Hello,

We sell garden machines online under our own label and want a robotic lawn mower for sloping private lawns, 20,000 a year. It will work inside our boundary wire and return to our dock by itself.

The dock exists already. It charges at 29.4 V and 1.5 A through two sprung contacts, 32 mm apart across the centreline, that touch the mower from below. The rating plate is settled too: 25.2 V, 100 W, IP25. One charge must last 1.2 hours.

The mower should climb 35%, and turn back at the wire on the same slope, also in the wet. It should drive at 0.5 m/s or more and cut at least 200 mm wide. Owners must be able to set the cut without tools, from 25 mm or lower to 50 mm or higher, in steps of 10 mm or finer.

It must notice a bump from any side. After a press on stop, or a lift, the blades must stand still within 2 s. We will have it tested to IEC 60335-2-107.

Parcel carriers are hard on us. The mower may measure at most 700 x 550 x 260 mm and weigh 12 kg, and it must survive an 800 mm drop in its carton. Most of our returns are cracked covers and water in the electronics. Our repair desk must be able to change the outer cover without opening the dry compartment, and owners must be able to change blades and battery with hand tools.

We sell at 899 euros, so it may cost us 300 euros ex works.

We understand that you mill, turn, weld and bend sheet and tube in house, and that your suppliers cast, forge, extrude, stamp, head, thermoform, mould plastics and rubber, wind springs, paint and assemble boards.

Kind regards,
Product management

## Design

## What the slope asks

I plan for 10 kg. On 35% the weight pulls back with 98 x 0.33 = 32 N, and rolling in grass takes about 0.15 x 93 = 14 N. On two wheels of 100 mm radius that is 46 / 2 x 0.1 = 2.3 N m each.

Grip is the harder limit, even leaving out the casters' drag. About two thirds of the weight, 62 N on that slope, rests on the driven wheels. With the centre of mass some 110 mm up and a 233 mm wheelbase, the slope shifts 32 x 110 / 233 = 15 N:

- Climbing: 77 N on the driven wheels, so a grip of 32 / 77 = 0.42.
- Nose down at the wire: 46 N, so 0.70. Wet grass won't give that.

## Choosing the layout

| Question | Taken | Rejected | Why it loses |
|---|---|---|---|
| Drive | two driven rear wheels, two casters | four driven wheels | two more 0.9 kg gear motors make 11.8 kg before their mounts, against 12, and cost too much |
| Cutter | disc with three swinging blades | rigid steel bar, 220 x 40 x 2 mm | the bar stores about 50 J at 4,100 rpm; one swinging blade meets a stone with 2 J |
| Height setting | hand screw round the cutter motor | screw above the motor | at the highest cut, motor and screw overlap by 36 mm; stacked, the knob would reach 221 + 36 = 257 mm, only 3 under the limit, and lid and shell would have to rise with it |
| Height drive | knob | motor and sensor | the price |
| Bump sensing | the whole shell floats | fixed shell, switches in the nose | feels only the nose |

A sealed tub and lid hold the electronics. The shell is a separate cover over them, so a cracked one comes off without unscrewing the lid.

## Wheels that pull and steer

Each wheel has a 42 mm brushed planetary gear motor: 5.4 N m rated and 8 peak, against the 2.3 needed. At 57 rpm the mower drives at 0.6 m/s.

The wheel's middle is 48 mm outside the gearbox face. An outrigger bearing in the axle housing cuts the overhang to 33 mm, and a lip seal outside it keeps water out. Motor pilot, bearing seat and seal seat are bored in one set-up after moulding, so that they line up.

The casters have 70 mm wheels and 13 mm trail. Off the ground, each stem drops 8 mm and its magnet leaves a sealed Hall switch.

## A cutter that rises inside its own screw

The cutter motor gives 0.18 N m at 4,100 rpm, which is 77 W. It stands in a die-cast aluminium cup that slides through the tub's floor past a rubber wiper. The closed cup must shed the motor's heat, so 19 fins under it stand in the disc's wind.

A hollow screw with six starts and 40 mm lead lifts the cup 40 mm in one turn. The carrier weighs 12 N, so the knob needs 12 x 0.04 / 6.28 = 0.08 N m before friction. So steep a thread may run back; a ball plunger holds it, with an estimated 0.28 N m, and clicks every 5 mm. Two 6 mm steel rods keep the cup from turning. A clip in a groove of the screw stands on the lid's neck and holds the screw up, even with the knob off.

Each 2.6 g blade pulls on its pivot with 0.0026 x 0.092 x 429² = 44 N. A toothed guard rides with the cup, so its comb hangs 4 mm below the blades at every height.

## A shell that feels and forgives

The shell stands on four rubber posts. Four pegs stop in rings of the lid after 5 mm any way. Magnets in the front two move over three-axis Hall sensors, which tell a bump and its direction. A screwed-on rubber bumper takes the knocks at nose and front corners.

The red STOP bar is 142 x 36 mm. It has a plunger over each of two normally closed switches in series, so a push on either end works. They drop the relay that feeds all three motors and set the cutter's brake.

## Pieces, materials, processes

At 20,000 a year tools pay for themselves, and the price rules out machining the large pieces. Only the small cutter hub is turned whole; elsewhere cutting is kept to seats, bands, grooves, holes, threads and the blades' edges.

| Pieces | Material | Process and what it asks |
|---|---|---|
| Shell, STOP bar, knob, wheels | ASA | moulded in colour, no paint; 1° draft on most walls |
| Top panel, lid | ABS | moulded; panel painted |
| Tub, front frame, guard, nut ring, guide ring | PP-GF30 | moulded; slides for the tub's side holes |
| Disc, caster forks, battery hatch | PA6-GF30 | moulded |
| Axle housings | PBT-GF30 | moulded with stock, bored |
| Height screw, caster wheels, hinge blocks | acetal | moulded |
| Keypad hatch, display pane | PC | moulded; cut from sheet |
| Motor cup | aluminium A380 | die-cast, turned, tapped |
| Cutter hub | aluminium 6061-T6 | turned |
| Blades | stainless 420 | stamped, hardened, ground |
| Caster stems and axles, blade screws | stainless 304 | headed |
| Drive hexagons | stainless steel | sintered |
| Charging shoes | phosphor bronze, nickelled | stamped and formed |
| Bumper, wiper | EPDM | pressed |
| Tyres, knob cap | TPE | moulded, tyres onto the wheels |
| Key mat | silicone | pressed |
| STOP bar springs | stainless spring wire | wound |
| Main, keypad and sensor boards | FR4 | etched and assembled |
| Lid gasket; battery gasket and pad | foam | moulded; die-cut |

Motors, battery, display, switches, bearings, seals, posts, magnets, the gland and all other screws are bought.

## Power and leads

The dock's 29.4 V is seven lithium cells at 4.2 V, so the pack is seven in series and two in parallel: 25.2 V, 6 Ah, 151 Wh. Two charging shoes under the nose stand 32 mm apart.

The battery lead enters through a grommet, and the charging and lift leads through one gland. The rain sensor's lead unplugs under the tub. All leads of the lid gather on the keypad board, and one cable with a 300 mm loop goes on to the main board, so the lid can be laid beside the tub. The cutter motor's lead has slack for the 40 mm stroke.

## Building and repairing it

1. Main board, grommet, gland and drives go into the tub, then the front frame with its casters.
2. Rods, wiper, guide ring, cutter carrier and height screw follow. The lid closes on its gasket with 14 screws. Above it, the O-ring and the clip go on the height screw.
3. Wheels, the finished shell and the knob go on.
4. Guard, disc, battery and its hatch go on from below.

To change the shell, take off the knob, the rain plug and four post screws. Each blade hangs on one hexagon-socket screw, and the battery lies behind four screws.

## Check against the brief

The model that follows doesn't have the tail's lift sensing asked for in this table yet. That holds up its release, as do the steering, the costing and the buyer's answer on the wire.

| Target | Verdict |
|---|---|
| 700 x 550 x 260 mm | met: 614 x 478 x 229 |
| 12 kg | met by estimate: about 10 |
| Climb 35% | torque met, 2.3 of 5.4 N m; grip of 0.42 on wet grass to be tested |
| Turn back at the wire on wet 35% | missed: needs a grip of 0.70. The wire should lie on ground of 20% or less. Question to the buyer: is that acceptable, or is it worth the price and weight of four driven wheels, which back away on a grip of 0.35, the slope itself, and need more, still to be measured, for the turn? |
| 0.5 m/s | met: 0.6 |
| 200 mm cut | met: 220 |
| 25 to 50 mm, steps of 10 | met: 20 to 60 in steps of 5 |
| 1.2 h at 100 W | met at 100 W: a new pack gives 151 / 100 = 1.51 h, and at 80% capacity 1.21 h, with nothing left for heavy grass, which is to be tested. Cells of 2.5 Ah, 126 Wh in all, would give 1.26 h new, only 5% to spare, and 1.01 h at 80%. The 3 Ah cells cost more and charge longer |
| Dock | met: 32 mm spacing, seven cells in series |
| Stay inside the wire and return to the dock by itself | not shown: each of the two sensor boards has a coil for the wire, but the steering has to be worked out for the signal of the buyer's wire, then tested up to the dock's contacts |
| Bump from any side | to be tested |
| Blades still in 2 s | after a press on stop, or a lift that frees a caster: estimated 1.5 s, to be tested. After a lift by the tail: missed. The casters stay down at first, so the tilt sensor must act. But it has to tolerate 35%, and by then the drive wheels are 233 x 0.33 = 77 mm up on level ground, and nearly twice that if the mower stood nose uphill on 35%: the tail needs its own lift sensing, for a pull on handle or shell. Where it sits and how it tells a lift from a bump have to be worked out, and the trip point is to be tested |
| IP25, IEC 60335-2-107, carton drop | to be tested; the comb's gaps are 11 to 12 mm |
| Blades and battery with hand tools | met: a 3 mm hexagon key for the blades, a cross-head screwdriver for the battery's hatch |
| Cover without opening the dry compartment | met: the lid stays screwed down, and the clip keeps the height screw in its O-ring while the knob is off. Held up by the knob alone, the screw would leave the O-ring after sinking about 1 mm |
| 300 euros | not costed yet, which must be done before release; served by two driven wheels, brushed wheel motors, hand height setting and moulded pieces |

design.py (build123d, millimetres) builds the pieces and their assembly, and ends with product, the parts list, where each made piece names the folder of its shop programs. Its other words: bodies: what moves as one, the first standing still; joins: how the copies of a body hold; joints: a tree, each at 0 in the pose drawn; stops: copies that meet at the end of a range; couples: gears, screws, belts and cables; followers: pushed along until they touch; rolls: how it runs on the floor; springs: their two ends; cables: drawn only; order: each copy with the way it comes from, and how far; show: about six seconds of the product at work; along: threaded on before the wire is fixed; limbs: a latch, tab or flap that bends as part of its piece; yearly: how many are made in a year; spec: the ratings, loads, sizes and flows of such a product; drives: what moves each axis; tools: tool points with their payload. Part 1 of 3:

FILE: design.py
"""Robotic lawn mower: two driven rear wheels, two casters, a three-blade disc set for height by a knob, under a floating shell.

x points forward from the rear axle, y to the mower's left, z up from the lawn.
"""

import functools
import math
from collections import defaultdict

from build123d import *


WALL = 3  # shell, tub, lid and frame
THIN = 2.5  # the smaller mouldings
DRAFT = 1
PILOT = {2.2: 1.7, 2.9: 2.3, 3.5: 2.7, 4.2: 3.3}  # cored holes for thread-forming screws
PASS = {2.9: 3.3, 3.5: 4, 4: 4.5, 4.2: 4.8}  # holes that screws pass through
M4_PITCH, M4_BLANK = 0.7, 3.55
BOSS = {2.2: 4.6, 2.9: 6.4, 3.5: 7.4, 4.2: 8.6}

# Shell: skirt, fairings and tail
NOSE_X = 414
SKIRT = [(280, 26), (165, 49), (440, 15), (215, 0), (170, 20), (85, 50)]  # tangent arcs from the nose rearward: radius, angle; with angle 0, a straight of that length
SKIRT_Z = 55  # where that outline holds
RIM_Z = 26
RIM_RISE = [(64, RIM_Z), (9, 58), (-85, 92)]  # x, z: the rim climbs over the wheel to the tail
LEDGE_Z = 59
TAIL = [(0, -30), (118, -14), (170, 62)]  # z, inset from the skirt: the tail's shoulder
FAIRING = [(245, 87, 101), (140, 112, 142), (105, 100, 105)]  # y, centre z over the axle, radius
ARCH_AT, ARCH_R, ARCH_TURN, ARCH_DIP = (251, 173, 17), 76, 73, 10  # the low arch over each caster
EDGE_R, ROOT_R = 6, 7
FLANK_BLEND_R, BLEND_X, BLEND_Z = 5, 140, 223  # ledge, arches and fairings blend into the flank; behind the fins' peaks they meet it in a crease
FACET_R = 4  # between deck and fins, along the fins' forward facets, and on the top panel
# Shell: upper body, as half outlines from the tail forward
FLANK = [(-150, 0), (-147, 60), (-141, 110), (-128, 139), (-107, 165), (-77, 181), (-35, 186), (20, 187), (70, 187)]
BODY_RINGS = [  # z at the axle, its fall a mm forward, inset, the flank's last points, the cheek
    (14, 0, -4, [(160, 187), (256, 180)], [(315, 158), (340, 134), (362, 106), (378, 60), (384, 0)]),
    (138, 0.087, 0, [(160, 187), (255, 180)], [(311, 153), (337, 129), (358, 103), (374, 59), (380, 0)]),
    (241, 0.14, 7, [(97, 187), (112, 187)], [(113, 168), (114, 158), (115, 146), (116, 90), (117, 0)]),
]
ROOF = [(-200, 208), (8, 229), (430, 110)]  # x, z along the fins' tops
DECK_Z, DECK_TILT, DECK_HALF, DECK_CROWN = 205, 6.1, 101, 7.3
FIN_SLOPE = 21.3
BROW_X, BROW_R = 155, 250  # the round nose wall
RIB_TOP = [(70, 232), (250, 176), (420, 109)]
RIB_X, RIB_SPLAY = 378, 0.335  # the ribs' outer walls are given at this x, and spread rearward by this much a mm
RIB_OUTER, HOOD_OUTER = [(17, 107, 180), (245, 89.5, 108)], [(17, 101, 170), (245, 84.5, 104)]  # z, y, rear end
RIB_INNER = [(-5, 186), (260, 208)]  # z, y of the ribs' inner walls at x 40, behind their rear end
HOOD_REAR, HOOD_FRONT = [(60, 323), (350, 128)], [(280, 155), (420, 115)]  # x, z on the centreline
GROOVE_AT, GROOVE_FACES = (231, 102, 192), (0.71, 0.69, 1)  # the facet between rib and top panel
TRAY_Z, TRAY_TOP = 180, 225  # the recess under the top panel
TRAY_FLOOR = [(8, 97), (138, 101.5), (157, 97), (166, 82.5), (210, 82.5), (228, 105), (300, 105)]
TRAY_MOUTH = [(7.2, 97.8), (138, 102.3), (158, 103), (169, 113), (211, 122), (229, 108), (301, 106)]
WELL_X, WELL_HALF, WELL_Z = -69, 71, 169  # under the keypad hatch
WELL_WINDOW = (-21, 48, 120)  # x, length, width

# Bumper
BUMPER_Z, BUMPER_OUT = (24, 56), 14
BUMPER_END = [(90, 24), (120, 56)]  # x, z: its slanted ends
BUMPER_SCREW_Z, BUMPER_SCREW_SEAT = 43, 11
BUMPER_SCREWS = [(0, 0.88), (1, 0.87), (3, 0.22)]  # which arc of the skirt, how far along it

# Top panel, hatch, STOP bar, knob
CUT_X = 188  # knob, height screw and cutter share this axis
PANEL = [(45, 0), (45, 28.4), (37, 64.5), (31, 72), (9, 72), (9, 96), (138, 100.5), (156, 96), (165.5, 84.5), (210, 84.5), (228, 103), (300, 100), (368, 69), (352, 58), (354, 0)]
PANEL_Z = 205  # where that outline holds
PANEL_RIM_Z = 185.5
PANEL_EDGE = [(236, 184), (272, 168), (290, 163.5), (330, 147), (378, 128.5)]  # x, z: the lower edge of its sides
BONNET, BONNET_R = [(205, 211), (270, 189.5), (380, 144)], 380
DISH_Z, DISH_R, DISH_SLOPE = 189, 85, 41
DIAL_R, DIAL_H = 58, 1.3
KNOB_HOLE = 46  # room for the shell to float
PANEL_SCREWS_REAR, PANEL_SCREWS_FRONT = [(70, 72), (70, -72)], [(296, 42), (296, -42)]
PANEL_SEAT_Z, PANEL_SCREW_Z = 162, 155
HATCH_X, HATCH_HALF, HATCH_SUNK = (-65, 7), 70, 0.8
SCOOP_X, SCOOP_R, SCOOP_Z, SCOOP_BEAD = 34, 47, 197, (7, 1.4)  # bead: reach beyond the scoop, height
HINGE_X, HINGE_Z, HINGE_Y, HINGE_PIN, HINGE_PIN_L = -52, 188, 66, 3, 10
HINGE_SCREW, HINGE_PEG = 9, -1  # forward of the pin
HATCH_FOOT, HATCH_FOOT_Z, KEEPER_H = (-3, 64.5), 188, 2.41  # a magnet in each foot holds on to a steel screw's head with 3 N
SMALL_MAGNET, GLUE_GAP = (6, 3), 0.05  # in the hatch and in the caster stems
HATCH_OPEN = 89.5
BAR = [(8, 0), (8, 67), (11, 71), (30.5, 71), (36, 64), (44, 28), (44, 0)]
BAR_PROUD, BAR_RIM_Z = 5.5, 196
BAR_X, BAR_GUIDE_Y, BAR_POST, BAR_SLEEVE_Z, TRAY_DRAIN = 23, 56, 8.4, (171, 196), 8
PLUNGER_Y, PLUNGER_W, PLUNGER_GAP = 34, 14, 2  # a plunger over each stop switch, wide enough for the shell's float
SLEEVE_FLARE = 2.2  # lets the bar rock by 3 degrees, so that a push on one end works the switch under it
SPRING_OUTER, SPRING_WIRE, SPRING_COILS, SPRING_FREE, SPRING_FITTED = 16, 1, 6, 27, 21
KNOB_FLANGE_R, KNOB_R, KNOB_Z, KNOB_TOP, CAP_R, FLUTES = 43, 34, 192.5, 218, 22, 8
CAP_SEAT_Z, CAP_GROOVE, CAP_BEAD, CAP_BEAD_Z = 213, 0.4, 0.6, 214.6  # the soft cap's bead presses into a groove

# Drive wheels
AXLE_Z, WHEEL_Y, WHEEL_W = 100, 190, 34
WHEEL_R, TREAD_R, FELLOE_R, TYRE_BEAD_R = 100, 96, 91, 83
LUGS, LUG_BEVEL, PETALS, PETAL_R = 18, 2, 10, (68, 77)
HEX_AF, HEX_L, HEX_Y = 16, 20, 170
SHAFT, SHAFT_FLAT = 8, 7  # all three motors
MOTOR_Y, MOTOR_D, MOTOR_PILOT, MOTOR_PCD, GEARBOX_L, CAN_L, ENCODER_L = 142, 42, 22, 32, 50, 62, 12
PAD_Y, SPIGOT_D, HOUSING_SCREW_R, HOUSING_FLANGE = 146, 44, 30.5, 3.5
BEARING_Y, BEARING_D, BEARING_W, BEARING_TIGHT = 154, 19, 6, 0.06  # bearing 698
PILOT_PLAY, PILOT_DEPTH, SEAT_LEAD = 0.06, 2.4, 0.5  # bored in line with the bearing's seat
SEAL_D, SEAL_W, SEAL_TIGHT = 15, 3, 0.2  # shaft seal 8 x 15 x 3, whose rubber case is made oversize to ISO 6194

# Tub and lid
TUB = [(-122, 100), (-92, 135), (215, 135), (272, 88)]  # half the outer wall, at the rim
TUB_CORNER = 22
FLOOR_Z, RIM_TOP, TROUGH_Z, TROUGH_HALF = 100, 138, 69, 32
FLANGE_OUT, FLANGE_H, GROOVE, GROOVE_H = 7, 6, (-0.5, 4.5), 3
GASKET_W, GASKET_H = 3.6, 4.5  # sponge, squeezed by a third with 0.25 N a mm
LID_SCREWS = [(-132.5, 45), (-62, 145.5), (50, 145.5), (128, 145.5), (205, 145.5), (250.2, 119.6), (282.5, 40)]
LID_Z, DOME_Z, DOME_R, NECK_Z = 160, 171, 74, 186
POST_D, POST_H, POST_STUD, POST_SOCKET, POST_EAR_W = 15, 25, 10, 5, 40
POST_REAR, POST_FRONT = (-52, 120), (166, 154)
MAGNET_AT, REAR_PEG_AT, PEG_D, PEG_Z = (150, 89), (-95, 80), 14, 165  # four pegs of the shell; the front ones hold its magnets
FLOAT, FLOAT_RING_H = 5, 11  # a ring of the lid stops each peg after so much, any way
GRIP_X, GRIP_Z, GRIP_HALF = (-172, -150), (66, 84), 57  # carrying handle under the tail
BAY_X, BAY_Y, BAY_Z = (-114.3, -43.7), (-66.3, 99), 54  # the battery's room, open below
PACK = (70, 132, 39)
BAY_SCREWS = [(x, y) for x in (-101, -57) for y in (BAY_Y[0] - 6.5, BAY_Y[1] + 6.5)]
BAY_GASKET, BAY_SQUEEZED, BAY_GASKET_EDGES, PAD = 3, 1.9, (-0.9, 2.2), (50, 102, 8)
BAY_RIBS, BAY_RIB_H = (-33, -11, 11, 33), 10  # keep the hatch flat on its gasket
BATTERY_LEAD_AT, RAIN_LEAD_AT, MAIN_SWITCH_AT, VENT_AT = (-88, 85), (-100, -93), (-76, -112), (-50, -96)
BATTERY_SOCKET_X, BATTERY_LEAD_D, GROMMET_HOLE = -62, 5, 20  # the hole passes the pack's plug
PANEL_HOLE, SWITCH_TRAVEL, STOP_BUTTON_H, MAIN_BUTTON_H = 12.2, 1.5, 3.5, 1.8
NOSE_LEAD_Z, GLAND_D, GLAND_H, GLAND_PITCH = 116, 20, 26, 4.4  # the gland passes the plugs, and its slit insert seals on four leads
WIRE_D, WIRE_PITCH, LIFT_LEAD_D, SENSOR_LEAD_D, CONSOLE_LEAD_D = 2, 2.4, 3, 3.5, 6.5
SOCKET_D, SOCKET_FLANGE, SOCKET_TAIL, PLUG_ELBOW = 10, (13, 3), 12, (17, 22)  # M8 socket and plug of the rain lead, IEC 61076-2-104
RING_T, RING_SQUEEZED = 1.2, 1  # sealing rings under the heads of switches, gland, socket and vent
CABLE_FORKS, CONSOLE_FORK = [(60, 100), (110, 100), (190, 100)], (60, -116)
LID_FORK_X, LID_FORK_Z = (110, 66), 143  # keep the sensor leads up under the lid
BLADE_LEAD_D, BLADE_LEAD_AT = 5, (58, 14)  # a fork of the tub grips it here, and a slot of the nut ring at its other end
RAIN_AT, RAIN_Z, RAIN_CUP = (-171, 5.5), 141.5, (12, 24, 1.5)  # the electrodes' heads stand 3.4 apart in one cup: length, width, depth
# Boards and console
PCB = 1.6
MAIN_BOARD, MAIN_AT, MAIN_HOLES = (84, 156), (-72, 0, 108), (74, 73, 2, 3)
KEY_BOARD, KEY_AT, KEY_HOLES, KEYS_Y = (66, 74), (-21, -57, 149.4), (50, 32, 2, 3), 16
KEY_PITCH, KEY_D, MAT, MAT_SQUEEZE = 17, 10, 38, 1.1
SENSOR_BOARD, SENSOR_AT, SENSOR_HOLES = (104, 26), (192, 89, 151), (56, 0, 2, 1)
LCD_AT, LCD_HOLES, LCD_VIEW, PANE = (-21, 22, 149.2), (31, 75, 2, 2), (18, 66), (26, 74, 1)
PLUGS = {  # where each lead meets the main board, from the board's middle
    "battery": (21, 68), "charge": (-2, 71), "left motor": (35, 19), "right motor": (35, -19), "blade motor": (35, -51),
    "main switch": (4, -71), "rain": (-16, -72), "console": (-35, -36), "left lift": (-37, 48), "right lift": (-37, 33),
}
KEY_PLUGS = {  # the keypad board gathers all the lid's leads into one
    "display": (-13, -9), "left stop": (2, -9), "right stop": (13, -9), "left sensor": (-9, -18.5), "right sensor": (9, -18.5), "console": (0, -29.5),
}
SENSOR_PLUG, SENSOR_HALL, SENSOR_COIL = (-12, 0), (MAGNET_AT[0] - SENSOR_AT[0], 0), (44, 0)

# Cutter and height setting, drawn at the middle height
SWATH, CUT_Z, STROKE = 220, 40, 40
LEAD, STARTS, CLICKS = 40, 6, 8  # one turn covers the stroke, 5 mm a click
SCREW_R, SCREW_FLAT, THREAD_H, THREAD_ROOT, THREAD_CREST, SCREW_Z = 33, 31.6, 2, 4.4, 2.1, (112, 167.6)
SPINDLE_D, DRIVE_D, DRIVE_KEY_R, DRIVE_KEY_W, DRIVE_TOP = 20, 9.6, 6, 2.4, 200
SCREW_CLIP, COLLAR_D, COLLAR_Z = (15, 29, 1.5), 19, (NECK_Z + 1.5, NECK_Z + 3)  # a DIN 6799 clip (groove, outside, thickness) stands on the lid's neck and holds the screw up by this collar
DETENT_R, DETENT_D, DETENT_L, DETENT_BALL, DETENT_OUT = 21, 8, 16, 4.5, 1.16
CUP_R, CUP_Z, CUP_WALL, CUP_BOSS, CUP_BOSS_H, CUP_THREAD = 47, (70, 134), 2, 8, 8, 8.5
CUP_BAND_Z, CUP_STOCK, CUP_LEAD, CUP_SEAL_Z = 125.5, 0.3, 2, 69.6  # turned up to the first height for the wiper, and bored up to the last for the seal
FIN_R, FIN_H, FIN_T, FIN_ANGLES = (26, 43), 11, 1.5, (-24, -12, 0, 12, 24)
NUT_H, NUT_SCREW_R, NUT_PLAY, NUT_TOOTH = 12, 52.5, 0.3, 48  # a tooth of so many degrees for each start
ROD_R, ROD_D, ROD_L, ROD_Z, ROD_PLAY, EAR_Z = 60, 6, 75, 92.5, 0.4, (125, 140)  # the rods are shut in between tub and lid
RING_SCREW_R, RING_SCREWS, WIPER_R, WIPER_T, WIPER_PLAY = 62, 8, (51, 55), 2, 0.1
WIPER_BEAD = (1.6, 0.6, 0.5)  # under the wiper's flange, squeezed flat on the tub's floor: width at its root and at its tip, height
LIP_T, LIP_DROP, LIP_TIGHT = 1, 3.5, 0.5
BLADE_MOTOR_D, BLADE_MOTOR_L, BLADE_PILOT, BLADE_PCD, BLADE_SHAFT_L, BLADE_SHAFT_TAP = 57, 55, 25, 38, 22, 7
GUARD_R, GUARD_SCREW_R, GUARD_TEETH, GUARD_EYE_R, GUARD_LUG = 116.5, 37, 40, 53, 18
HUB_Z, HUB_FLANGE, HUB_BOSS, HUB_SPIGOT, HUB_PCD, HUB_SET_Z = (45.5, 48, 55, 67.5), 44, 27, 16, 35, 60
HUB_BREAK, HUB_UNREAMED = 0.5, (7.8, 0.5)  # the floor of the bore, where the reamer stops short: diameter, depth
HUB_CUP = (22.5, 2)  # the labyrinth round the seal's boss: diameter, depth
DISC_R, PIVOT_R, BLADES = 93, 85, 3
BLADE_L, BLADE_W, BLADE_T, BLADE_HOLE, BLADE_BEVEL, BLADE_LAND, BLADE_CORNER = 35, 18, 0.6, 6, 20, 0.05, 1
BLADE_REACH = math.sqrt((SWATH / 2) ** 2 - (BLADE_W / 2) ** 2) - PIVOT_R
PIVOT_HEAD, PIVOT_SHOULDER, PIVOT_THREAD, PIVOT_SOCKET = (10, 3), (5.6, 1), (4, 7), (3, 1.8)  # diameter, length

# Front frame and casters
CASTER_AT, CASTER_R, CASTER_W, TRAIL = (246, 159), 35, 20, 13
FRAME = [(222, 78), (212, 120), (228, 168), (252, 174), (300, 110), (356, 38)]
FRAME_BAY_R, FRAME_RIB_Z, STEM_BOSS_Z, BUSH_D = 84, 84, (82, 106), 12
FRAME_SCREWS = [(228, 108), (258, 72)]
STEM_D, STEM_PLAY, STEM_Z, STEM_KNURL = 10, 0.1, (72, 121), 9
DROP = 8  # off the ground each caster falls so far, and its magnet leaves the lift switch
STEM_GROOVE = (8, STEM_BOSS_Z[1] + 1 + DROP, 1.05)  # of a DIN 6799 clip: diameter, z, width
LIFT_GAP, LIFT_T, LIFT_HOLES = 2.5, 4, (8, 13)  # the lift switch's screws: to either side of the stem, inboard of it
FRAME_FORK = (290, 72)
FORK_GAP, FORK_LEG, FORK_ROOF_Z, FORK_TOP = 23, 3.5, 76, 81
PIN_D, PIN_HEAD, PIN_GROOVE = 6, (10, 2), (5, 30.6, 0.75)
PIN_L = 33.5
TOWER_X, TOWER_Z, TOWER = 331, 31, (36, 60)
SHOE_Y, SHOE_W, SHOE_T, SHOE_SCREW_X = 16, 14, 1, 322
SHOE_LEGS, SHOE_BENDS, SHOE_R, SHOE_HOLE_AT = (13, 11, 7), (-35, 60), 3, 6

LIFT_Z = STEM_Z[1] + LIFT_GAP
FLOOR_UNDER, LID_UNDER, TRAY_UNDER = FLOOR_Z - WALL, LID_Z - WALL, TRAY_Z - WALL
MOTOR_FACE_Z = CUP_Z[0] + WALL
SHAFT_END = HEX_Y + HEX_L - 0.4 - MOTOR_Y
DISC_Z, HUB_FLOOR_Z = CUT_Z + PIVOT_SHOULDER[1], MOTOR_FACE_Z - BLADE_SHAFT_L
BAR_TRAVEL = PLUNGER_GAP + SWITCH_TRAVEL
STOP_SWITCH_Z, MAIN_SWITCH_Z = LID_Z + RING_SQUEEZED, FLOOR_UNDER - RING_SQUEEZED
POST_REAR_Z, POST_FRONT_Z = LID_Z + 1, RIM_TOP + WALL
UP = (Align.CENTER, Align.CENTER, Align.MIN)


# ---------------------------------------------------------------- features

def lean(height, angle=DRAFT):
    return abs(height) * math.tan(math.radians(angle))


def polar(r, angle):
    return r * math.cos(math.radians(angle)), r * math.sin(math.radians(angle))


def around(r, count, start=0):
    return [polar(r, start + 360 * k / count) for k in range(count)]


def grid(dx, dy, nx, ny, at=(0, 0)):
    return [(at[0] + dx * (i - (nx - 1) / 2), at[1] + dy * (j - (ny - 1) / 2)) for i in range(nx) for j in range(ny)]


def pairs(*points):
    """Each point on the left, and its twin on the right."""
    return [(x, side * y) for x, y in points for side in (1, -1)]


def upright(places, z):
    return [Location((x, y, z)) for x, y in places]


def whole(half):
    """An outline, clockwise from above, from its left half."""
    return half + [(x, -y) for x, y in reversed(half) if y]


def oblong(length, width, at=(0, 0)):
    return [(at[0] + i * length / 2, at[1] + j * width / 2) for i, j in ((-1, 1), (1, 1), (1, -1), (-1, -1))]


def grown(points, by, closed=True):
    """A clockwise outline moved outward, with mitred corners."""
    out, last = [], len(points) - 1
    for k, point in enumerate(map(Vector, points)):
        ways = [(point - Vector(points[k - 1])).normalized()] if closed or k else []
        ways += [(Vector(points[(k + 1) % len(points)]) - point).normalized()] if closed or k < last else []
        way = (ways[0] + ways[-1]) / (1 + ways[0].dot(ways[-1]))
        out.append((point.X - way.Y * by, point.Y + way.X * by))
    return out


def level(points, z, corner=0):
    wire = Wire.make_polygon([(x, y, z) for x, y in points])
    return Face(wire).fillet_2d(corner, Face(wire).vertices()).outer_wire() if corner else wire


def turned(profile):
    """A solid of revolution about Z from its radii and heights."""
    return Solid.revolve(Face(Wire.make_polygon([(r, 0, z) for r, z in profile])), 360, Axis.Z)


def drafted(points, root, tip, corner=0, grow=0, draft=DRAFT):
    """An outline, grown by grow, from the height root to the height tip, narrowing as it goes."""
    return Solid.make_loft([level(grown(points, by), z, corner and corner + by) for z, by in ((root, grow), (tip, grow - lean(tip - root, draft)))], True)


class Turned(BasePartObject):
    def __init__(self, *profile, mode=Mode.ADD):
        super().__init__(turned(profile), mode=mode)


class Drafted(BasePartObject):
    def __init__(self, points, root, tip, corner=0, grow=0, draft=DRAFT, mode=Mode.ADD):
        super().__init__(drafted(points, root, tip, corner, grow, draft), mode=mode)


class Boss(BasePartObject):
    """A round boss, d across at its tip and thicker toward its root."""

    def __init__(self, d, root, tip, draft=DRAFT, mode=Mode.ADD):
        super().__init__(turned([(0, root), (d / 2 + lean(tip - root, draft), root), (d / 2, tip), (0, tip)]), mode=mode)


class Bore(Boss):
    """A cored hole, d across at its far end."""

    def __init__(self, d, mouth, end, draft=0):
        super().__init__(d, mouth, end, draft, Mode.SUBTRACT)


class Rib(BasePartObject):
    """Drafted ribs, each between two points."""

    def __init__(self, lines, thick, root, tip, mode=Mode.ADD):
        ribs = []
        for a, b in lines:
            side = (Vector(b) - Vector(a)).normalized().cross(Vector(0, 0, -thick / 2))
            corners = [(p.X, p.Y) for p in (Vector(a) + side, Vector(b) + side, Vector(b) - side, Vector(a) - side)]
            ribs.append(drafted(corners, root, tip, grow=lean(tip - root, 0.6), draft=0.6))
        super().__init__(ribs[0].fuse(*ribs[1:]) if ribs[1:] else ribs[0], mode=mode)


def creases(shape, convex=True, least=12):
    """The edges at which a shape's surface turns outward (or inward) by more than the least angle."""
    sides = defaultdict(list)
    for face in shape.faces():
        for edge in face.edges():
            sides[edge].append((face, edge))
    found = []
    for (face, edge), (other, _) in (two for two in sides.values() if len(two) == 2):
        a, b = face.normal_at(edge @ 0.5), other.normal_at(edge @ 0.5)
        if a.get_angle(b) > least and (a.cross(b).dot(edge % 0.5) > 0) == convex:
            found.append(edge)
    return found


# ---------------------------------------------------------------- the skin; t is a depth under its outer face

def skirt_arcs(z, inset):
    """The skirt's left side from the nose rearward: three points of each arc, two of the straight."""
    at, turn, parts = Vector(NOSE_X - inset, 0, z), 0, []
    for size, angle in SKIRT:
        if angle:
            centre = at - Vector(polar(size - inset, turn))
            parts.append([at, *(centre + Vector(polar(size - inset, turn + f * angle)) for f in (0.5, 1))])
        else:
            parts.append([at, at + Vector(polar(size, turn + 90))])
        at, turn = parts[-1][-1], turn + angle
    radius = at.Y / math.sin(math.radians(turn))
    return parts, at - Vector(polar(radius, turn)) - Vector(radius, 0)


def skirt_ring(z, inset):
    parts, tail = skirt_arcs(z, inset)
    right = lambda p: Vector(p.X, -p.Y, p.Z)
    end, nose = parts[-1][-1], parts[0]
    chain = [[end, tail, right(end)], *([right(p) for p in part[::-1]] for part in parts[:0:-1]), [right(nose[2]), nose[0], nose[2]], *parts[1:]]
    return Wire([Edge.make_three_point_arc(*part) if len(part) == 3 else Edge.make_line(*part) for part in chain])


def skirt(t):
    return Solid.make_loft([skirt_ring(z, t + math.copysign(lean(z - SKIRT_Z), z - SKIRT_Z)) for z in (10, 230)], True)


def bumper_screws():
    """A plane on the skirt at each bumper screw, facing out."""
    parts, _ = skirt_arcs(BUMPER_SCREW_Z, -lean(SKIRT_Z - BUMPER_SCREW_Z))
    planes = []
    for k, along in BUMPER_SCREWS:
        edge = Edge.make_three_point_arc(*parts[k]) if len(parts[k]) == 3 else Edge.make_line(*parts[k])
        at, way = edge @ along, edge % along
        planes += [Plane((at.X, side * at.Y, at.Z), z_dir=(way.Y, -side * way.X, lean(1))) for side in (1, -1)]
    return planes


def across(edges, corners, half=300):
    """A side view, closed by these corners, pushed through from right to left."""
    path = [edges[-1] @ 1, *((x, 0, z) for x, z in corners), edges[0] @ 0]
    face = Face(Wire([*edges, *Wire.make_polygon(path, close=False).edges()]))
    return Solid.extrude(face.moved(Location((0, -half, 0))), (0, 2 * half, 0))


def under_arc(points, t, low):
    return across([Edge.make_three_point_arc(*((x, 0, z - t) for x, z in points))], [(points[-1][0], low), (points[0][0], low)])


def crowned(rows, radius, half, t, closed_at, ruled=True):
    """A roof arched across by radius through rows (x, z), closed at the height closed_at."""
    drop, sections = radius - math.sqrt(radius**2 - half**2), []
    for x, z in rows:
        left, right = (x, half, z - t - drop), (x, -half, z - t - drop)
        sides = Wire.make_polygon([left, (x, half, closed_at), (x, -half, closed_at), right], close=False)
        sections.append(Wire([Edge.make_three_point_arc(right, (x, 0, z - t), left), *sides.edges()]))
    return Solid.make_loft(sections, ruled)


def deck_height(x, y):
    return DECK_Z + x * math.tan(math.radians(DECK_TILT)) - DECK_CROWN * (y / DECK_HALF) ** 2


def above_deck(t):
    """The air over the crowned deck, between the fins' sloping inner faces."""
    tilt, half = math.radians(DECK_TILT), DECK_HALF + 0.12 * t
    plane = Plane((0, 0, DECK_Z - t), (0, 1, 0), (math.cos(tilt), 0, math.sin(tilt))).offset(-260)
    with BuildPart() as air:
        with BuildSketch(plane):
            with BuildLine():
                rise = lean(150, FIN_SLOPE) - DECK_CROWN
                ThreePointArc((-half, -DECK_CROWN), (0, 0), (half, -DECK_CROWN))
                Polyline((half, -DECK_CROWN), (half + 150, rise), (-half - 150, rise), (-half, -DECK_CROWN))
            make_face()
        extrude(amount=520)
    return air.part


def fairing(t):
    sections = []
    for y, z, radius in FAIRING:
        dx, dz = polar(radius - 1.07 * t, 4)
        rear, front, foot = (-dx, y, z + dz), (dx, y, z + dz), dx + lean(z + dz - 5, 4)
        legs = Wire.make_polygon([front, (foot, y, 5), (-foot, y, 5), rear], close=False)
        sections.append(Wire([Edge.make_three_point_arc(rear, (0, y, z + radius - 1.07 * t), front), *legs.edges()]))
    return Solid.make_loft(sections, True)


def lower_body(t):
    """Ledge, wheel fairings, caster arches and tail, all trimmed by the skirt."""
    way = Vector(*polar(1, ARCH_TURN), -lean(1, ARCH_DIP)).normalized()
    arch = Solid.make_cylinder(ARCH_R - t, 110, Plane(Vector(ARCH_AT) - way * 35, way * way.Z - Vector(0, 0, 1), way))
    tail = Solid.make_loft([skirt_ring(z - 1.25 * t * bool(z), inset) for z, inset in TAIL], True).split(Plane.YZ.offset(5), Keep.BOTTOM)
    wall = skirt(t)
    with BuildPart() as body:
        with Locations((100, 0, 3)):
            Box(700, 600, LEDGE_Z - t - 3, align=UP)
        add([tail, *(half for left in (fairing(t), arch) for half in (left, left.mirror(Plane.XZ)))])
        add(wall, mode=Mode.INTERSECT)
        on_skirt = lambda point: wall.shell().distance_to(point) < 0.02
        fillet([e for e in creases(body.part, False) if on_skirt(e @ 0) or on_skirt(e @ 1)], ROOT_R)
        fillet([e for e in creases(body.part) if (e @ 0.5).Z > RIM_Z and on_skirt(e @ 0.5) and on_skirt(e @ 0.1)], EDGE_R - t)
        add(above_deck(t + 3.5), mode=Mode.SUBTRACT)
    return body.part


def body_ring(row, t):
    z, fall, inset, side, cheek = row
    round_rear = lambda half: whole(half)[len(half):] + half
    spaced = round_rear(FLANK + BODY_RINGS[1][3])
    steps = [sum(map(math.dist, spaced[:k], spaced[1:k + 1])) for k in range(len(spaced))]
    back, sunk = {0: (0.2, 0), 1: (0.2, 0.4), 2: (0.8, 0.25)}[BODY_RINGS.index(row)]  # keeps the sloping cheek as thick as the walls
    rear = [(x - back * t * (x > 75), y) for x, y in grown(round_rear(FLANK + side), -t - inset, False)]
    front = [rear[-1], *((x - back * t, y) for x, y in grown(whole(cheek), -t, False)), rear[0]]
    lifted = lambda points: [Vector(x, y, z - fall * x - sunk * t) for x, y in points]
    return Wire([Edge.make_spline(lifted(rear), parameters=steps), Edge.make_spline(lifted(front), parameters=[0, 60, 95, 130, 180, 240, 300, 350, 385, 420, 480])])


def wedge(rows, t):
    half = lambda y, x: (x, y - 1.05 * t - RIB_SPLAY * (x - RIB_X))
    return Solid.make_loft([level(whole([half(y, rear), half(y, 440)]), z) for z, y, rear in rows], True)


def front_hood(t):
    return crowned(HOOD_FRONT, 500, 150, 1.04 * t, 3)


def rear_hood(t):
    slope = crowned(HOOD_REAR, 400, 200, 1.2 * t, 0)
    for side in (Vector(1, 1, 1), Vector(1, -1, 1)):
        point, faces = (Vector(*(a * b for a, b in zip(v, side))) for v in (GROOVE_AT, GROOVE_FACES))
        slope = slope.split(Plane(point - faces.normalized() * t, z_dir=faces), Keep.BOTTOM)
    return slope


def nose(t):
    """The hood and the two ribs that run down to the round nose wall."""
    brow = Solid.make_cone(BROW_R - t, BROW_R - 11 - t, 230, Plane((BROW_X, 0, 15), (-1, 0, 0), (0, 0, 1)))
    brow_edge = lambda part: [e for e in creases(part) if (e @ 0.5).X > 390 and (e @ 0.5).Z > 90]
    with BuildPart() as ribs:
        add(under_arc(RIB_TOP, 1.06 * t, 2))
        add(brow, mode=Mode.INTERSECT)
        add(wedge(RIB_OUTER, t), mode=Mode.INTERSECT)
        fillet(brow_edge(ribs.part), 12 - t)
        if not t:
            fillet([e for e in creases(ribs.part) if abs((e @ 0.5).Y) > 90 and (e @ 0.5).Z > 30 and (e @ 0.5).X > 200], 4)
        add(Solid.make_loft([level(whole([(40, y + 1.1 * t), (440, y + 1.1 * t - 158)]), z) for z, y in RIB_INNER], True), mode=Mode.SUBTRACT)
    with BuildPart() as hood:
        add(front_hood(t))
        add(brow, mode=Mode.INTERSECT)
        fillet(brow_edge(hood.part), 12 - t)
        add(rear_hood(t))
        add(wedge(HOOD_OUTER, t), mode=Mode.INTERSECT)
        add(ribs.part)
        add(under_arc(ROOF, t, 1), mode=Mode.INTERSECT)
    return hood.part


def flank_blends(body):
    """Blends the lower body into the flank, ahead of BLEND_X and behind it in turn; the blend runs out under the fins' ridge."""
    front, rear = body.split(Plane.YZ.offset(BLEND_X), Keep.BOTH)
    ridges, sides = rear.split(Plane.XY.offset(BLEND_Z)), rear.split(Plane.XY.offset(BLEND_Z), Keep.BOTTOM)
    roots = lambda part: [e for e in creases(part, False, 5) if (e @ 0.5).X > 60 and ((e @ 0.5).Z < AXLE_Z or abs((e @ 0.5).Y) > FLANK[5][1])]
    return front.fillet(FLANK_BLEND_R, roots(front)) + sides.fillet(FLANK_BLEND_R, roots(sides)) + ridges


def skin(t):
    """The whole outside as one solid, with the recesses for top panel and hatch."""
    with BuildPart() as body:
        add(Solid.make_loft([body_ring(row, t) for row in BODY_RINGS], True))
        add(under_arc(ROOF, t, 1), mode=Mode.INTERSECT)
        fillet([e for e in creases(body.part, least=20) if (e @ 0.5).X > 300 and 50 < (e @ 0.5).Z < 200], 8 - t)  # the cheeks' shoulder
        add(nose(t))
        add(above_deck(t), mode=Mode.SUBTRACT)
        if not t:
            fillet([e for e in creases(body.part, least=50) if min((e @ 0).Z, (e @ 1).Z) > 170 and (e @ 0.5).X < 100], 3)  # the fins' ridge
        add(lower_body(t))
        add(Solid.make_loft([level(grown(whole(half), t), z - t) for half, z in ((TRAY_FLOOR, TRAY_Z), (TRAY_MOUTH, TRAY_TOP))], True), mode=Mode.SUBTRACT)
        Drafted(whole([(WELL_X, WELL_HALF), (TRAY_FLOOR[0][0] + 1.5, WELL_HALF)]), TRAY_TOP, WELL_Z - t, 2, t + 0.5, mode=Mode.SUBTRACT)
        if not t:
            for front in (True, False):
                fillet([e for e in creases(body.part) if e.length > 100 and (e @ 0.5).Z > DECK_Z and ((e @ 0.5).X > 100) == front], FACET_R)
            fillet([e for e in creases(body.part, False) if e.length > 200 and abs(abs((e @ 0.5).Y) - DECK_HALF) < 0.1], FACET_R)
            add(flank_blends(body.solid()), mode=Mode.REPLACE)
    return body.part


def below_rim(lift=0):
    return across([Edge.make_three_point_arc(*((x, 0, z + lift) for x, z in RIM_RISE))], [(-260, RIM_RISE[-1][1] + lift), (-260, -40), (500, -40), (500, RIM_Z + lift)])


# ---------------------------------------------------------------- shell and what it carries

def rain_cup():
    return oblong(*RAIN_CUP[:2], (RAIN_AT[0], 0))


@functools.cache
def shell_room():
    """The room under the shell, less the bosses that hang into it."""
    with BuildPart() as room:
        add(skin(WALL))
        with Locations(*pairs(POST_REAR)):
            Boss(13 + 2 * THIN, TRAY_TOP, POST_REAR_Z + POST_H, mode=Mode.SUBTRACT)
        with Locations(*pairs(POST_FRONT)):
            Boss(10.6, TRAY_TOP, POST_FRONT_Z + POST_H, 0.6, Mode.SUBTRACT)
        with Locations(*pairs(MAGNET_AT)):
            Boss(PEG_D, TRAY_Z, PEG_Z, mode=Mode.SUBTRACT)
        with Locations(*pairs(REAR_PEG_AT)):
            Turned((PEG_D / 2, PEG_Z), (PEG_D / 2 + 0.3, 195), (PEG_D / 2 - 2.1, 195), (PEG_D / 2 - 1.8, PEG_Z), mode=Mode.SUBTRACT)
        with Locations(*pairs((BAR_X, BAR_GUIDE_Y))):
            Boss(BAR_POST + 4.8, TRAY_Z, BAR_SLEEVE_Z[0], mode=Mode.SUBTRACT)
        with Locations(*PANEL_SCREWS_FRONT):
            Boss(10, TRAY_Z, PANEL_SCREW_Z, mode=Mode.SUBTRACT)
        Drafted(rain_cup(), RAIN_Z - 16, RAIN_Z - WALL, 4, 0.3)
    return room.part


@functools.cache
def shell_outside():
    with BuildPart() as solid:
        add(skin(0))
        with Locations(*pairs(POST_REAR)):
            Bore(13, TRAY_TOP, POST_REAR_Z + POST_H + WALL, DRAFT)  # screw wells in the fins
        with Locations(*PANEL_SCREWS_FRONT):
            Boss(11, PANEL_SEAT_Z - 10, PANEL_SEAT_Z)
            Bore(8, TRAY_Z, PANEL_SEAT_Z, DRAFT)
        Drafted(rain_cup(), RAIN_Z - 14, RAIN_Z + RAIN_CUP[2], 4, WALL + 0.2)  # the cup that gathers rain round the electrodes
        Drafted(rain_cup(), RAIN_Z + 4, RAIN_Z, 4, 0.3, 4, Mode.SUBTRACT)
        with Locations(*pairs((BAR_X, BAR_GUIDE_Y))):
            Boss(BAR_POST + 4.8, TRAY_Z, BAR_SLEEVE_Z[1])  # guides of the STOP bar
        with Locations(*pairs(HATCH_FOOT)):
            Boss(BOSS[2.9], WELL_Z, HATCH_FOOT_Z - KEEPER_H)  # for the keepers of the hatch's magnets
    return solid.part


def shell_holes():
    """What is cored through the shell along the pull."""
    with BuildPart() as holes:
        with Locations((CUT_X, 0)):
            Boss(KNOB_HOLE, TRAY_Z + 0.5, TRAY_UNDER - 0.5, 2)
        x, length, width = WELL_WINDOW
        Drafted(oblong(length, width, (x, 0)), WELL_Z + 0.5, WELL_Z - WALL - 0.5, 5, draft=2)
        with Locations(*pairs((BAR_X, BAR_GUIDE_Y))):
            Boss(BAR_POST + 0.5, BAR_SLEEVE_Z[1] + 0.5, BAR_SLEEVE_Z[0] - 0.5, SLEEVE_FLARE)
        for places, d, top, bottom in (
            (pairs(POST_REAR), PASS[4], POST_REAR_Z + POST_H + WALL, POST_REAR_Z + POST_H),
            (pairs(RAIN_AT), PASS[4], RAIN_Z, RAIN_Z - WALL),
            (pairs((BAR_X, PLUNGER_Y)), PLUNGER_W + 3, TRAY_Z, TRAY_UNDER),
            (pairs(HATCH_FOOT), PILOT[2.9], HATCH_FOOT_Z - KEEPER_H, WELL_Z - WALL),
            (PANEL_SCREWS_REAR, PASS[3.5], TRAY_Z, TRAY_UNDER),
            (PANEL_SCREWS_FRONT, PASS[3.5], PANEL_SEAT_Z, PANEL_SCREW_Z),
            (pairs((HINGE_X + HINGE_SCREW, HINGE_Y)), PASS[2.9], WELL_Z, WELL_Z - WALL),
            (pairs((HINGE_X + HINGE_PEG, HINGE_Y)), 2.7, WELL_Z, WELL_Z - WALL),
        ):
            with Locations(*places):
                Boss(d, top + 0.5, bottom - 0.5, 0)
    return holes.part


def shell_pockets():
    """Blind holes from below, for the front posts' inserts and the magnets."""
    post = POST_FRONT_Z + POST_H
    with BuildPart() as pockets:
        with Locations(*pairs(POST_FRONT)):
            Turned((0, post - 0.5), (2.5, post - 0.5), (2.5, post + 8.5), (2.25, post + 35), (0, post + 35))
        with Locations(*pairs(MAGNET_AT)):
            Turned((0, PEG_Z - 0.5), (5.1, PEG_Z - 0.5), (5.05, PEG_Z + 4), (4.4, PEG_Z + 4), (4.2, TRAY_UNDER), (0, TRAY_UNDER))
    return pockets.part


def make_shell():
    with BuildPart() as shell:
        add(shell_outside())
        add(shell_room(), mode=Mode.SUBTRACT)
        add(below_rim(), mode=Mode.SUBTRACT)
        add([shell_holes(), shell_pockets()], mode=Mode.SUBTRACT)
        with Locations((BAR_X, 0)):
            Bore(TRAY_DRAIN, TRAY_Z + 1, TRAY_UNDER - 1)
        with Locations(*bumper_screws()):
            Bore(PASS[4], 1, -WALL - 1)
    return shell.part


def make_bumper():
    low, high = BUMPER_Z
    with BuildPart() as bumper:
        extrude(Face(skirt_ring(low, -BUMPER_OUT)), high - low, (0, 0, 1))
        fillet(bumper.faces().sort_by(Axis.Z)[-1].edges(), 12)
        fillet(bumper.faces().sort_by(Axis.Z)[0].edges(), 9)
        add(skirt(0), mode=Mode.SUBTRACT)
        (x0, z0), (x1, z1) = BUMPER_END
        split(bisect_by=Plane((x0, 0, z0), z_dir=(z1 - z0, 0, x0 - x1)))
        with Locations(*bumper_screws()):
            Turned((0, -1), (2.1, -1), (2.1, BUMPER_SCREW_SEAT), (4.3, BUMPER_SCREW_SEAT), (4.3, 20), (0, 20), mode=Mode.SUBTRACT)
    return bumper.part


def panel_body(t):
    with BuildPart() as body:
        Drafted(whole(PANEL), 120, TRAY_TOP, grow=lean(PANEL_Z - 120) - t)
        add(above_deck(t), mode=Mode.SUBTRACT)
        floor, radius = DISH_Z - t, DISH_R + 0.45 * t
        with Locations((CUT_X, 0)):
            Turned((0, floor), (radius, floor), (radius + lean(45, DISH_SLOPE), floor + 45), (0, floor + 45), mode=Mode.SUBTRACT)
        with Locations((CUT_X + 100, 0, floor)):
            Box(200, 260, 45, align=UP, mode=Mode.SUBTRACT)  # the dish's floor runs out forward
        add(crowned(BONNET, BONNET_R, 125, 1.08 * t, 260, False), mode=Mode.SUBTRACT)
        if not t:
            for convex in (True, False):  # the dish's rim, floor and front edge
                fillet([e for e in creases(body.part, convex, 8) if e.length > 200], FACET_R)
            fillet([e for e in creases(body.part, least=40) if min((e @ 0).X, (e @ 1).X) > 350 and min((e @ 0).Z, (e @ 1).Z) > 130], FACET_R - 1)  # the bonnet's lip
    return body.part


def below_panel(lift=0):
    """What the panel's skirt stays clear of: the tray, the ribs and the hood."""
    with BuildPart() as below:
        edge = [(-30, PANEL_RIM_Z), (PANEL_EDGE[0][0] - 6, PANEL_RIM_Z), *PANEL_EDGE, (420, PANEL_EDGE[-1][1])]
        add(across(Wire.make_polygon([(x, 0, z + lift) for x, z in edge], close=False).edges(), [(420, 100), (-30, 100)], 150))
        Drafted(whole([(322, 61), (430, 61)]), 170, 101, draft=4, grow=lift + 2, mode=Mode.SUBTRACT)
        add(front_hood(-0.5 - lift).split(Plane.XY.offset(100)))
        add(rear_hood(-0.3 - lift).split(Plane.XY.offset(100)).split(Plane.XY.offset(TRAY_Z + 0.3 + lift), Keep.BOTTOM))
    return below.part


def panel_bosses():
    with BuildPart() as bosses:
        for places, seat in ((PANEL_SCREWS_REAR, TRAY_Z), (PANEL_SCREWS_FRONT, PANEL_SEAT_Z)):
            with Locations(*places):
                Boss(BOSS[3.5] - 0.6, TRAY_TOP, seat, 0.6)
    return bosses.part


def make_top_panel():
    with BuildPart() as panel:
        add(panel_body(0))
        with Locations((CUT_X, 0)):
            Boss(2 * DIAL_R - 1, DISH_Z - 1, DISH_Z + DIAL_H, 25)
        with Locations((CUT_X, 0, DISH_Z + DIAL_H)), PolarLocations(KNOB_FLANGE_R + 7, CLICKS):
            Drafted(oblong(8, 1.8), 0.2, -0.5, draft=15, mode=Mode.SUBTRACT)  # a tick for each 5 mm of height
        add(panel_body(THIN) - panel_bosses(), mode=Mode.SUBTRACT)
        add(below_panel() - panel_bosses(), mode=Mode.SUBTRACT)
        with Locations((CUT_X, 0)):
            Bore(KNOB_HOLE, DISH_Z + 3, DISH_Z - 4, 2)
        for places, seat, depth in ((PANEL_SCREWS_REAR, TRAY_Z, 26), (PANEL_SCREWS_FRONT, PANEL_SEAT_Z, 11)):
            with Locations(*places):
                Bore(PILOT[3.5], seat, seat + depth)
    return panel.part


def hatch_body(t):
    reach, high = SCOOP_BEAD
    outline = drafted(whole([(x, HATCH_HALF) for x in HATCH_X]), 175, 215, 2 + 2 * t, 0.35 + 2 * t)
    with BuildPart() as body:
        add(outline)
        add(above_deck(HATCH_SUNK + t), mode=Mode.SUBTRACT)
        if not t:
            with BuildPart():  # the bead round the scoop
                with Locations((SCOOP_X, 0)):
                    Boss(2 * (SCOOP_R + reach), SCOOP_Z, SCOOP_Z + 9, 20)
                add(outline, mode=Mode.INTERSECT)
                add(above_deck(HATCH_SUNK - high), mode=Mode.SUBTRACT)
        with Locations((SCOOP_X, 0)):
            Bore(2 * SCOOP_R + 1.1 * t, 216, SCOOP_Z - t, 35)  # finger scoop
    return body.part


def hinge_pin_plane(side):
    """At the inner end of a hinge pin, facing outward. The pin is shut in between a rib of the hatch and the wall of the well."""
    return Plane((HINGE_X, side * (HINGE_Y + 4.6 - HINGE_PIN_L), HINGE_Z), z_dir=(0, side, 0))


def make_hatch():
    with BuildPart() as hatch:
        add(hatch_body(0))
        with BuildPart(mode=Mode.SUBTRACT):  # the room under it, which leaves hinge lugs and feet
            add(hatch_body(THIN))
            with Locations((-30, 0, 170)):
                Box(120, 200, 12, align=UP)
            with Locations(*pairs((HINGE_X, HINGE_Y - 3.9))):
                Drafted(oblong(8, 3), 200, HINGE_Z - 3.8, mode=Mode.SUBTRACT)
            Rib([((HINGE_X, side * (HINGE_Y - 11)), (HINGE_X, side * (HINGE_Y - 4))) for side in (1, -1)], 1.5, 200, HINGE_Z - 3, mode=Mode.SUBTRACT)
            with Locations(*pairs(HATCH_FOOT)):
                r, seat = SMALL_MAGNET[0] / 2 + GLUE_GAP, HATCH_FOOT_Z + SMALL_MAGNET[1]
                Turned((r + 0.05, HATCH_FOOT_Z), (r + 1.4, HATCH_FOOT_Z), (r + 1.6, 205), (r - 0.7, 205), (r - 0.5, seat), (r, seat), mode=Mode.SUBTRACT)
        with Locations((SCOOP_X, 0)):
            Bore(2 * SCOOP_R - 2, SCOOP_Z + 1, SCOOP_Z - THIN - 1, 3)  # the scoop has no floor, so that a fingertip hooks under its wall
        for side in (1, -1):
            with Locations(hinge_pin_plane(side)):
                Bore(HINGE_PIN + 0.2, 0, HINGE_PIN_L)
    return hatch.part


def make_hinge_block():
    eye = HINGE_Z - WELL_Z
    with BuildPart() as block:
        Drafted(oblong(11.5, 4.2, (2.05, 0)), 0, eye + 3.2, draft=0.6)
        chamfer(block.edges().filter_by(Axis.Y).group_by(Axis.Z)[-1].sort_by(Axis.X)[0], 1.9)
        with Locations((HINGE_SCREW, 0)):
            Boss(BOSS[2.9], 0, 10)
            Bore(PILOT[2.9], 0, 8.5)
        with Locations((HINGE_PEG, 0)):
            Boss(2.4, 0, -2.5)
        with Locations(Plane.XZ.shift_origin((0, 0, eye))):
            Bore(HINGE_PIN + 0.3, -4, 4)
    return block.part


def bar_body(t):
    with BuildPart() as body:
        Drafted(whole(BAR), BAR_RIM_Z - t, TRAY_TOP, grow=0.1 - t, draft=1.5)
        add(above_deck(t - BAR_PROUD), mode=Mode.SUBTRACT)
        if not t:
            chamfer([e for e in creases(body.part, least=40) if min((e @ 0).Z, (e @ 1).Z) > BAR_RIM_Z + 1], 2)
    return body.part


def make_stop_bar():
    spring_seat, foot, half = TRAY_Z + SPRING_FITTED, BAR_SLEEVE_Z[0], PLUNGER_W / 2
    root = lambda y: deck_height(BAR_X, y) + BAR_PROUD - THIN / 2
    with BuildPart() as bar:
        add(bar_body(0))
        add(bar_body(THIN), mode=Mode.SUBTRACT)
        with Locations(*pairs((BAR_X, BAR_GUIDE_Y))):  # guide posts; four ribs seat the spring, and land on the sleeve under a hard push
            Boss(BAR_POST, root(BAR_GUIDE_Y), foot, 0.55)
            Rib([(polar(-SPRING_OUTER / 2, a), polar(SPRING_OUTER / 2, a)) for a in (0, 90)], 1.5, root(BAR_GUIDE_Y), spring_seat)
            Bore(PILOT[4.2] - 0.5, foot, root(BAR_GUIDE_Y) - 2, 0.55)
        with Locations(*pairs((BAR_X, PLUNGER_Y))):
            Rib([((-half, 0), (half, 0)), ((0, -half), (0, half))], 1.6, root(PLUNGER_Y), STOP_SWITCH_Z + STOP_BUTTON_H + PLUNGER_GAP)  # plungers
    return bar.part


def make_bar_spring():
    with BuildPart() as spring:
        Boss(SPRING_OUTER, 0, SPRING_FITTED, 0)
        Bore(SPRING_OUTER - 2 * SPRING_WIRE, 0, SPRING_FITTED)
    return spring.part


def drive_spline(grow=0):
    """Keys the knob to the height screw; the sixth key is left out, so that the pointer goes on one way only."""
    with BuildPart() as spline:
        Boss(DRIVE_D + 2 * grow, NECK_Z - 0.1, DRIVE_TOP, 0.6)
        Rib([(polar(3, a), polar(DRIVE_KEY_R + grow, a)) for a in range(60, 360, 60)], DRIVE_KEY_W + 2 * grow, NECK_Z - 0.1, DRIVE_TOP)
    return spline.part


def make_knob():
    r, seat, foot, groove = KNOB_R, CAP_SEAT_Z, COLLAR_Z[1], CAP_R + CAP_GROOVE
    with BuildPart() as knob:
        Turned((KNOB_FLANGE_R, KNOB_Z), (KNOB_FLANGE_R - 0.1, KNOB_Z + 2), (KNOB_FLANGE_R - 1.2, KNOB_Z + 3), (r + 1.5, KNOB_Z + 3.4), (r, KNOB_Z + 5), (r - 1.2, KNOB_TOP - 4.5),
               (r - 3.5, KNOB_TOP - 1.8), (CAP_R + 4, KNOB_TOP), (CAP_R + 0.15, KNOB_TOP), (CAP_R + 0.02, CAP_BEAD_Z + 0.7), (groove, CAP_BEAD_Z + 0.05), (groove - 0.02, seat),
               (11.3, seat), (10.9, foot + THIN), (8.4, foot + THIN), (8.2, DRIVE_TOP + THIN),
               (0, DRIVE_TOP + THIN), (0, foot), (13.4, foot), (13.8, seat - THIN), (CAP_R + THIN, seat - THIN), (CAP_R + THIN + 0.1, KNOB_TOP - 2.8), (r - 5.8, KNOB_TOP - 4), (r - 4.9, KNOB_TOP - 5.5), (r - 3.6, KNOB_Z))
        with PolarLocations(r + 1.9, FLUTES, 180 / FLUTES):
            Drafted(oblong(10, 17), KNOB_TOP + 1, KNOB_Z + 7, 4, draft=3, mode=Mode.SUBTRACT)  # finger flutes
        with Locations((r + 4.2, 0, KNOB_Z + 3.2)):
            Drafted([(-2, 2), (2.4, 0), (-2, -2)], -0.5, 0.6, draft=10)  # pointer
        add(drive_spline(0.12), mode=Mode.SUBTRACT)
        Bore(PASS[3.5], DRIVE_TOP, DRIVE_TOP + THIN)
    return knob.part


def make_knob_cap():
    top = KNOB_TOP + 2
    with BuildPart() as cap:
        Turned((0, top + 0.6), (CAP_R - 3.5, top - 0.2), (CAP_R - 3, top + 0.3), (CAP_R - 1, top + 0.3), (CAP_R - 0.1, top - 0.8), (CAP_R - 0.02, CAP_BEAD_Z + 0.65),
               (CAP_R + CAP_BEAD, CAP_BEAD_Z), (CAP_R + CAP_BEAD - 0.01, CAP_SEAT_Z + 0.7), (CAP_R - 0.1, CAP_SEAT_Z), (CAP_R - 1.9, CAP_SEAT_Z), (CAP_R - 2, top - 2.2), (0, top - 1.5))
    return cap.part


# ---------------------------------------------------------------- drive wheels; z is the axle, pointing outward

def petals(z, grow):
    """The scalloped outline of the wheel's dish."""
    cusp, tip, step = PETAL_R[0] + 1.2 * grow, PETAL_R[1] + grow, 360 / PETALS
    return Wire([Edge.make_three_point_arc(*((*polar(r, (k + f) * step), z) for r, f in ((cusp, 0), (tip, 0.5), (cusp, 1)))) for k in range(PETALS)])


def wheel_dish(t):
    with BuildPart() as dish:
        add(Solid.make_loft([petals(0, t - 7), petals(WHEEL_W / 2 + 1, t + 1.5)], True))
        Turned((0, -1), (95, -1), (95, 3 - t), (66, 6.5 - t), (30, 12 - t), (0, 12 - t), mode=Mode.SUBTRACT)
    return dish.part

@functools.cache
def make_wheel():
    side, felloe, hub = WHEEL_W / 2, WHEEL_W / 2 - THIN, HEX_Y - WHEEL_Y
    across_corners = HEX_AF / 2 / math.cos(math.radians(30))
    with BuildPart() as wheel:
        Turned((0, felloe), (TYRE_BEAD_R - 4.5, felloe), (TYRE_BEAD_R - 3, side), (TYRE_BEAD_R - 0.1, side), (TYRE_BEAD_R, felloe), (FELLOE_R - 0.5, felloe), (FELLOE_R, -felloe),
               (FELLOE_R - WALL, -felloe), (FELLOE_R - WALL - 0.5, felloe - WALL), (0, felloe - WALL))
        add(wheel_dish(WALL).split(Plane.XY.offset(felloe - 1), Keep.BOTTOM))
        add(wheel_dish(0), mode=Mode.SUBTRACT)
        with PolarLocations(0, PETALS):  # a spoke from each cusp, ridged outside and ribbed inside
            add(Solid.make_loft([Wire.make_polygon([(r, -w, z - 1), (r, 0, z + h), (r, w, z - 1)]) for r, z, w, h in ((30, 12, 1.5, 0.2), (PETAL_R[0] - 2, 6.5, 4.5, 1.8))], True))
            add(Solid.make_loft([Wire.make_polygon([(r, -0.7, -6), (r, 0.7, -6), (r, 0.7 + lean(z + 6, 0.6), z), (r, -0.7 - lean(z + 6, 0.6), z)]) for r, z in ((10, 10.5), (30, 10.5), (PETAL_R[0] - 4, 5.3), (PETAL_R[0] + 2, 12.5), (FELLOE_R - 2, 12.5))], True))
        Drafted(around(across_corners + 3.4, 6)[::-1], 11, hub, draft=0.6)
        Drafted(around(across_corners + 0.25, 6)[::-1], hub, hub + HEX_L, draft=0.5, mode=Mode.SUBTRACT)
        Bore(14, side, WALL, DRAFT)
        Bore(PASS[4], 0, WALL)
    return wheel.part


def make_tyre():
    side, felloe = WHEEL_W / 2, WHEEL_W / 2 - THIN
    with BuildPart() as tyre:
        Turned((TYRE_BEAD_R - 0.1, side), (TREAD_R - 2, side), (TREAD_R - 0.4, side - 1.6), (TREAD_R, 0), (TREAD_R - 0.4, 1.6 - side), (TREAD_R - 2, -side), (FELLOE_R - 2, -side), (FELLOE_R - 2, -felloe),
               (FELLOE_R, -felloe), (FELLOE_R - 0.5, felloe), (TYRE_BEAD_R, felloe))
        for way, start in ((1, 0), (-1, 180 / LUGS)):  # two staggered rows of lugs
            with PolarLocations(0, LUGS, start):
                Drafted([(TREAD_R - 2, 4.2), (WHEEL_R, 1.8), (WHEEL_R, -1.8), (TREAD_R - 2, -4.2)], 0, way * (side - 0.6))
            Turned((TREAD_R, way * side), (WHEEL_R + 1, way * side), (WHEEL_R + 1, way * (side - 1.25 * (LUG_BEVEL + 0.6))), mode=Mode.SUBTRACT)
    return tyre.part


def make_drive_hexagon():
    with BuildPart() as hub:
        with BuildSketch() as section:
            RegularPolygon(HEX_AF / 2, 6, major_radius=False)
            fillet(section.vertices(), 0.8)
            with BuildSketch(mode=Mode.SUBTRACT):
                Circle(SHAFT / 2 + 0.04)
                with Locations((SHAFT_FLAT + 0.04, 0)):
                    Rectangle(SHAFT, 2 * SHAFT, mode=Mode.SUBTRACT)
        extrude(amount=HEX_L)
    return hub.part


def make_axle_housing():
    """. The gear motor bears on z = 0."""
    pad, bearing = PAD_Y - MOTOR_Y, BEARING_Y - MOTOR_Y
    seal, top, seat, pilot = bearing + BEARING_W + 1, pad + HOUSING_FLANGE, (BEARING_D - BEARING_TIGHT) / 2, (MOTOR_PILOT + PILOT_PLAY) / 2
    with BuildPart() as housing:
        with BuildSketch(Plane.XY.offset(pad)) as flange:
            Rectangle(*[math.sqrt(2) * HOUSING_SCREW_R + 12] * 2)
            fillet(flange.vertices(), 6)
        extrude(amount=HOUSING_FLANGE, taper=DRAFT)
        Turned((0, 0), (SPIGOT_D / 2 - 0.6, 0), (SPIGOT_D / 2 - 0.05, 0.8), (SPIGOT_D / 2, pad), (0, pad))
        Bore(MOTOR_PCD + 7.6, top, pad, DRAFT)
        Turned((0, pad), (12.4, pad), (12.1, seal + 0.8), (10.4, seal + SEAL_W), (10.3, seal + SEAL_W + 2), (0, seal + SEAL_W + 2))
        Rib([(polar(11.5, a), polar(21, a)) for a in range(0, 360, 90)], 2, pad, bearing + 3)
        Turned((0, 0), (pilot + SEAT_LEAD, 0), (pilot, SEAT_LEAD), (pilot, PILOT_DEPTH), (seat + 0.45, PILOT_DEPTH), (seat + 0.3, bearing - SEAT_LEAD), (seat, bearing), (seat, seal - 1),
               (SEAL_D / 2 + 0.3, seal - 1), (SEAL_D / 2, seal), (SEAL_D / 2, seal + SEAL_W), (5, seal + SEAL_W), (5, seal + SEAL_W + 2), (0, seal + SEAL_W + 2), mode=Mode.SUBTRACT)
        with PolarLocations(MOTOR_PCD / 2, 4, 45):
            Bore(PASS[4], 0, pad)
        with PolarLocations(HOUSING_SCREW_R, 4, 45):
            Bore(PASS[4.2], pad, top)
    return housing.part


# ---------------------------------------------------------------- chassis

def axle_planes(y):
    """A plane across the axle on the left and on the right, facing outward."""
    return [Plane((0, side * y, AXLE_Z), (1, 0, 0), (0, side, 0)) for side in (1, -1)]


def bay_outline():
    return [(BAY_X[0], BAY_Y[1]), (BAY_X[1], BAY_Y[1]), (BAY_X[1], BAY_Y[0]), (BAY_X[0], BAY_Y[0])]


def nose_lead_plane():
    """On the outside of the tub's front wall, facing forward."""
    return Plane((TUB[-1][0] - lean(RIM_TOP - NOSE_LEAD_Z), 0, NOSE_LEAD_Z), (0, 1, 0), (1, 0, -lean(1)))


def tub_body(t):
    """The tub's outside (t = 0) or its room: a flat floor with a trough across it for the gear motors."""
    floor, bottom, half = FLOOR_UNDER + t, TROUGH_Z + t, TROUGH_HALF - t
    with BuildPart() as body:
        with BuildSketch(Plane.XZ) as side:
            Polygon((-200, 150), (-200, floor), (-half - 1, floor), (-half, bottom), (half, bottom), (half + 1, floor), (350, floor), (350, 150), align=None)
            fillet(side.vertices().group_by(Axis.Y)[0], 5 - t)
        extrude(amount=200, both=True)
        Drafted(whole(TUB), RIM_TOP, TROUGH_Z - 1, TUB_CORNER, -t, mode=Mode.INTERSECT)
    return body.part


def handle_slope():
    """x, z at the two ends of the top edge of the handle's cheeks."""
    return [(TUB[0][0] - FLANGE_OUT - 1, RIM_TOP), (GRIP_X[1], GRIP_Z[1])]


def grip_channel():
    return drafted(whole([(GRIP_X[0] + WALL, GRIP_HALF - 2), (GRIP_X[1] - WALL, GRIP_HALF - 2)]), GRIP_Z[1], GRIP_Z[0] + WALL, 1)


def handle():
    """A grip of U section on two cheeks, which stand on the tub's rear wall and on the battery bay."""
    (rear, front), (low, high), wall = GRIP_X, GRIP_Z, BAY_X[0] - 1
    with BuildPart() as part:
        with BuildSketch(Plane.XZ) as side:
            Polygon((wall, RIM_TOP), *handle_slope(), (rear, high), (rear + lean(high - low), low), (wall, low), align=None)
            fillet(side.vertices().group_by(Axis.Y)[0].sort_by(Axis.X)[0], 5)
        extrude(amount=GRIP_HALF + 5, both=True)
        Rib([((rear - 1, y), (wall + 1, y)) for y in (GRIP_HALF, -GRIP_HALF)], 2.4, RIM_TOP, low, Mode.INTERSECT)
        with BuildSketch(Plane.XZ) as section:
            Polygon((front, high), (rear, high), (rear + lean(high - low), low), (front - lean(high - low), low), align=None)
            fillet(section.vertices().group_by(Axis.Y)[0], 5)
        extrude(amount=GRIP_HALF, both=True)
        add(grip_channel(), mode=Mode.SUBTRACT)
        with Locations(*pairs(((rear + front) / 2, GRIP_HALF - 10))):
            Bore(5, low, low + WALL, 2)  # drains
    return part.part
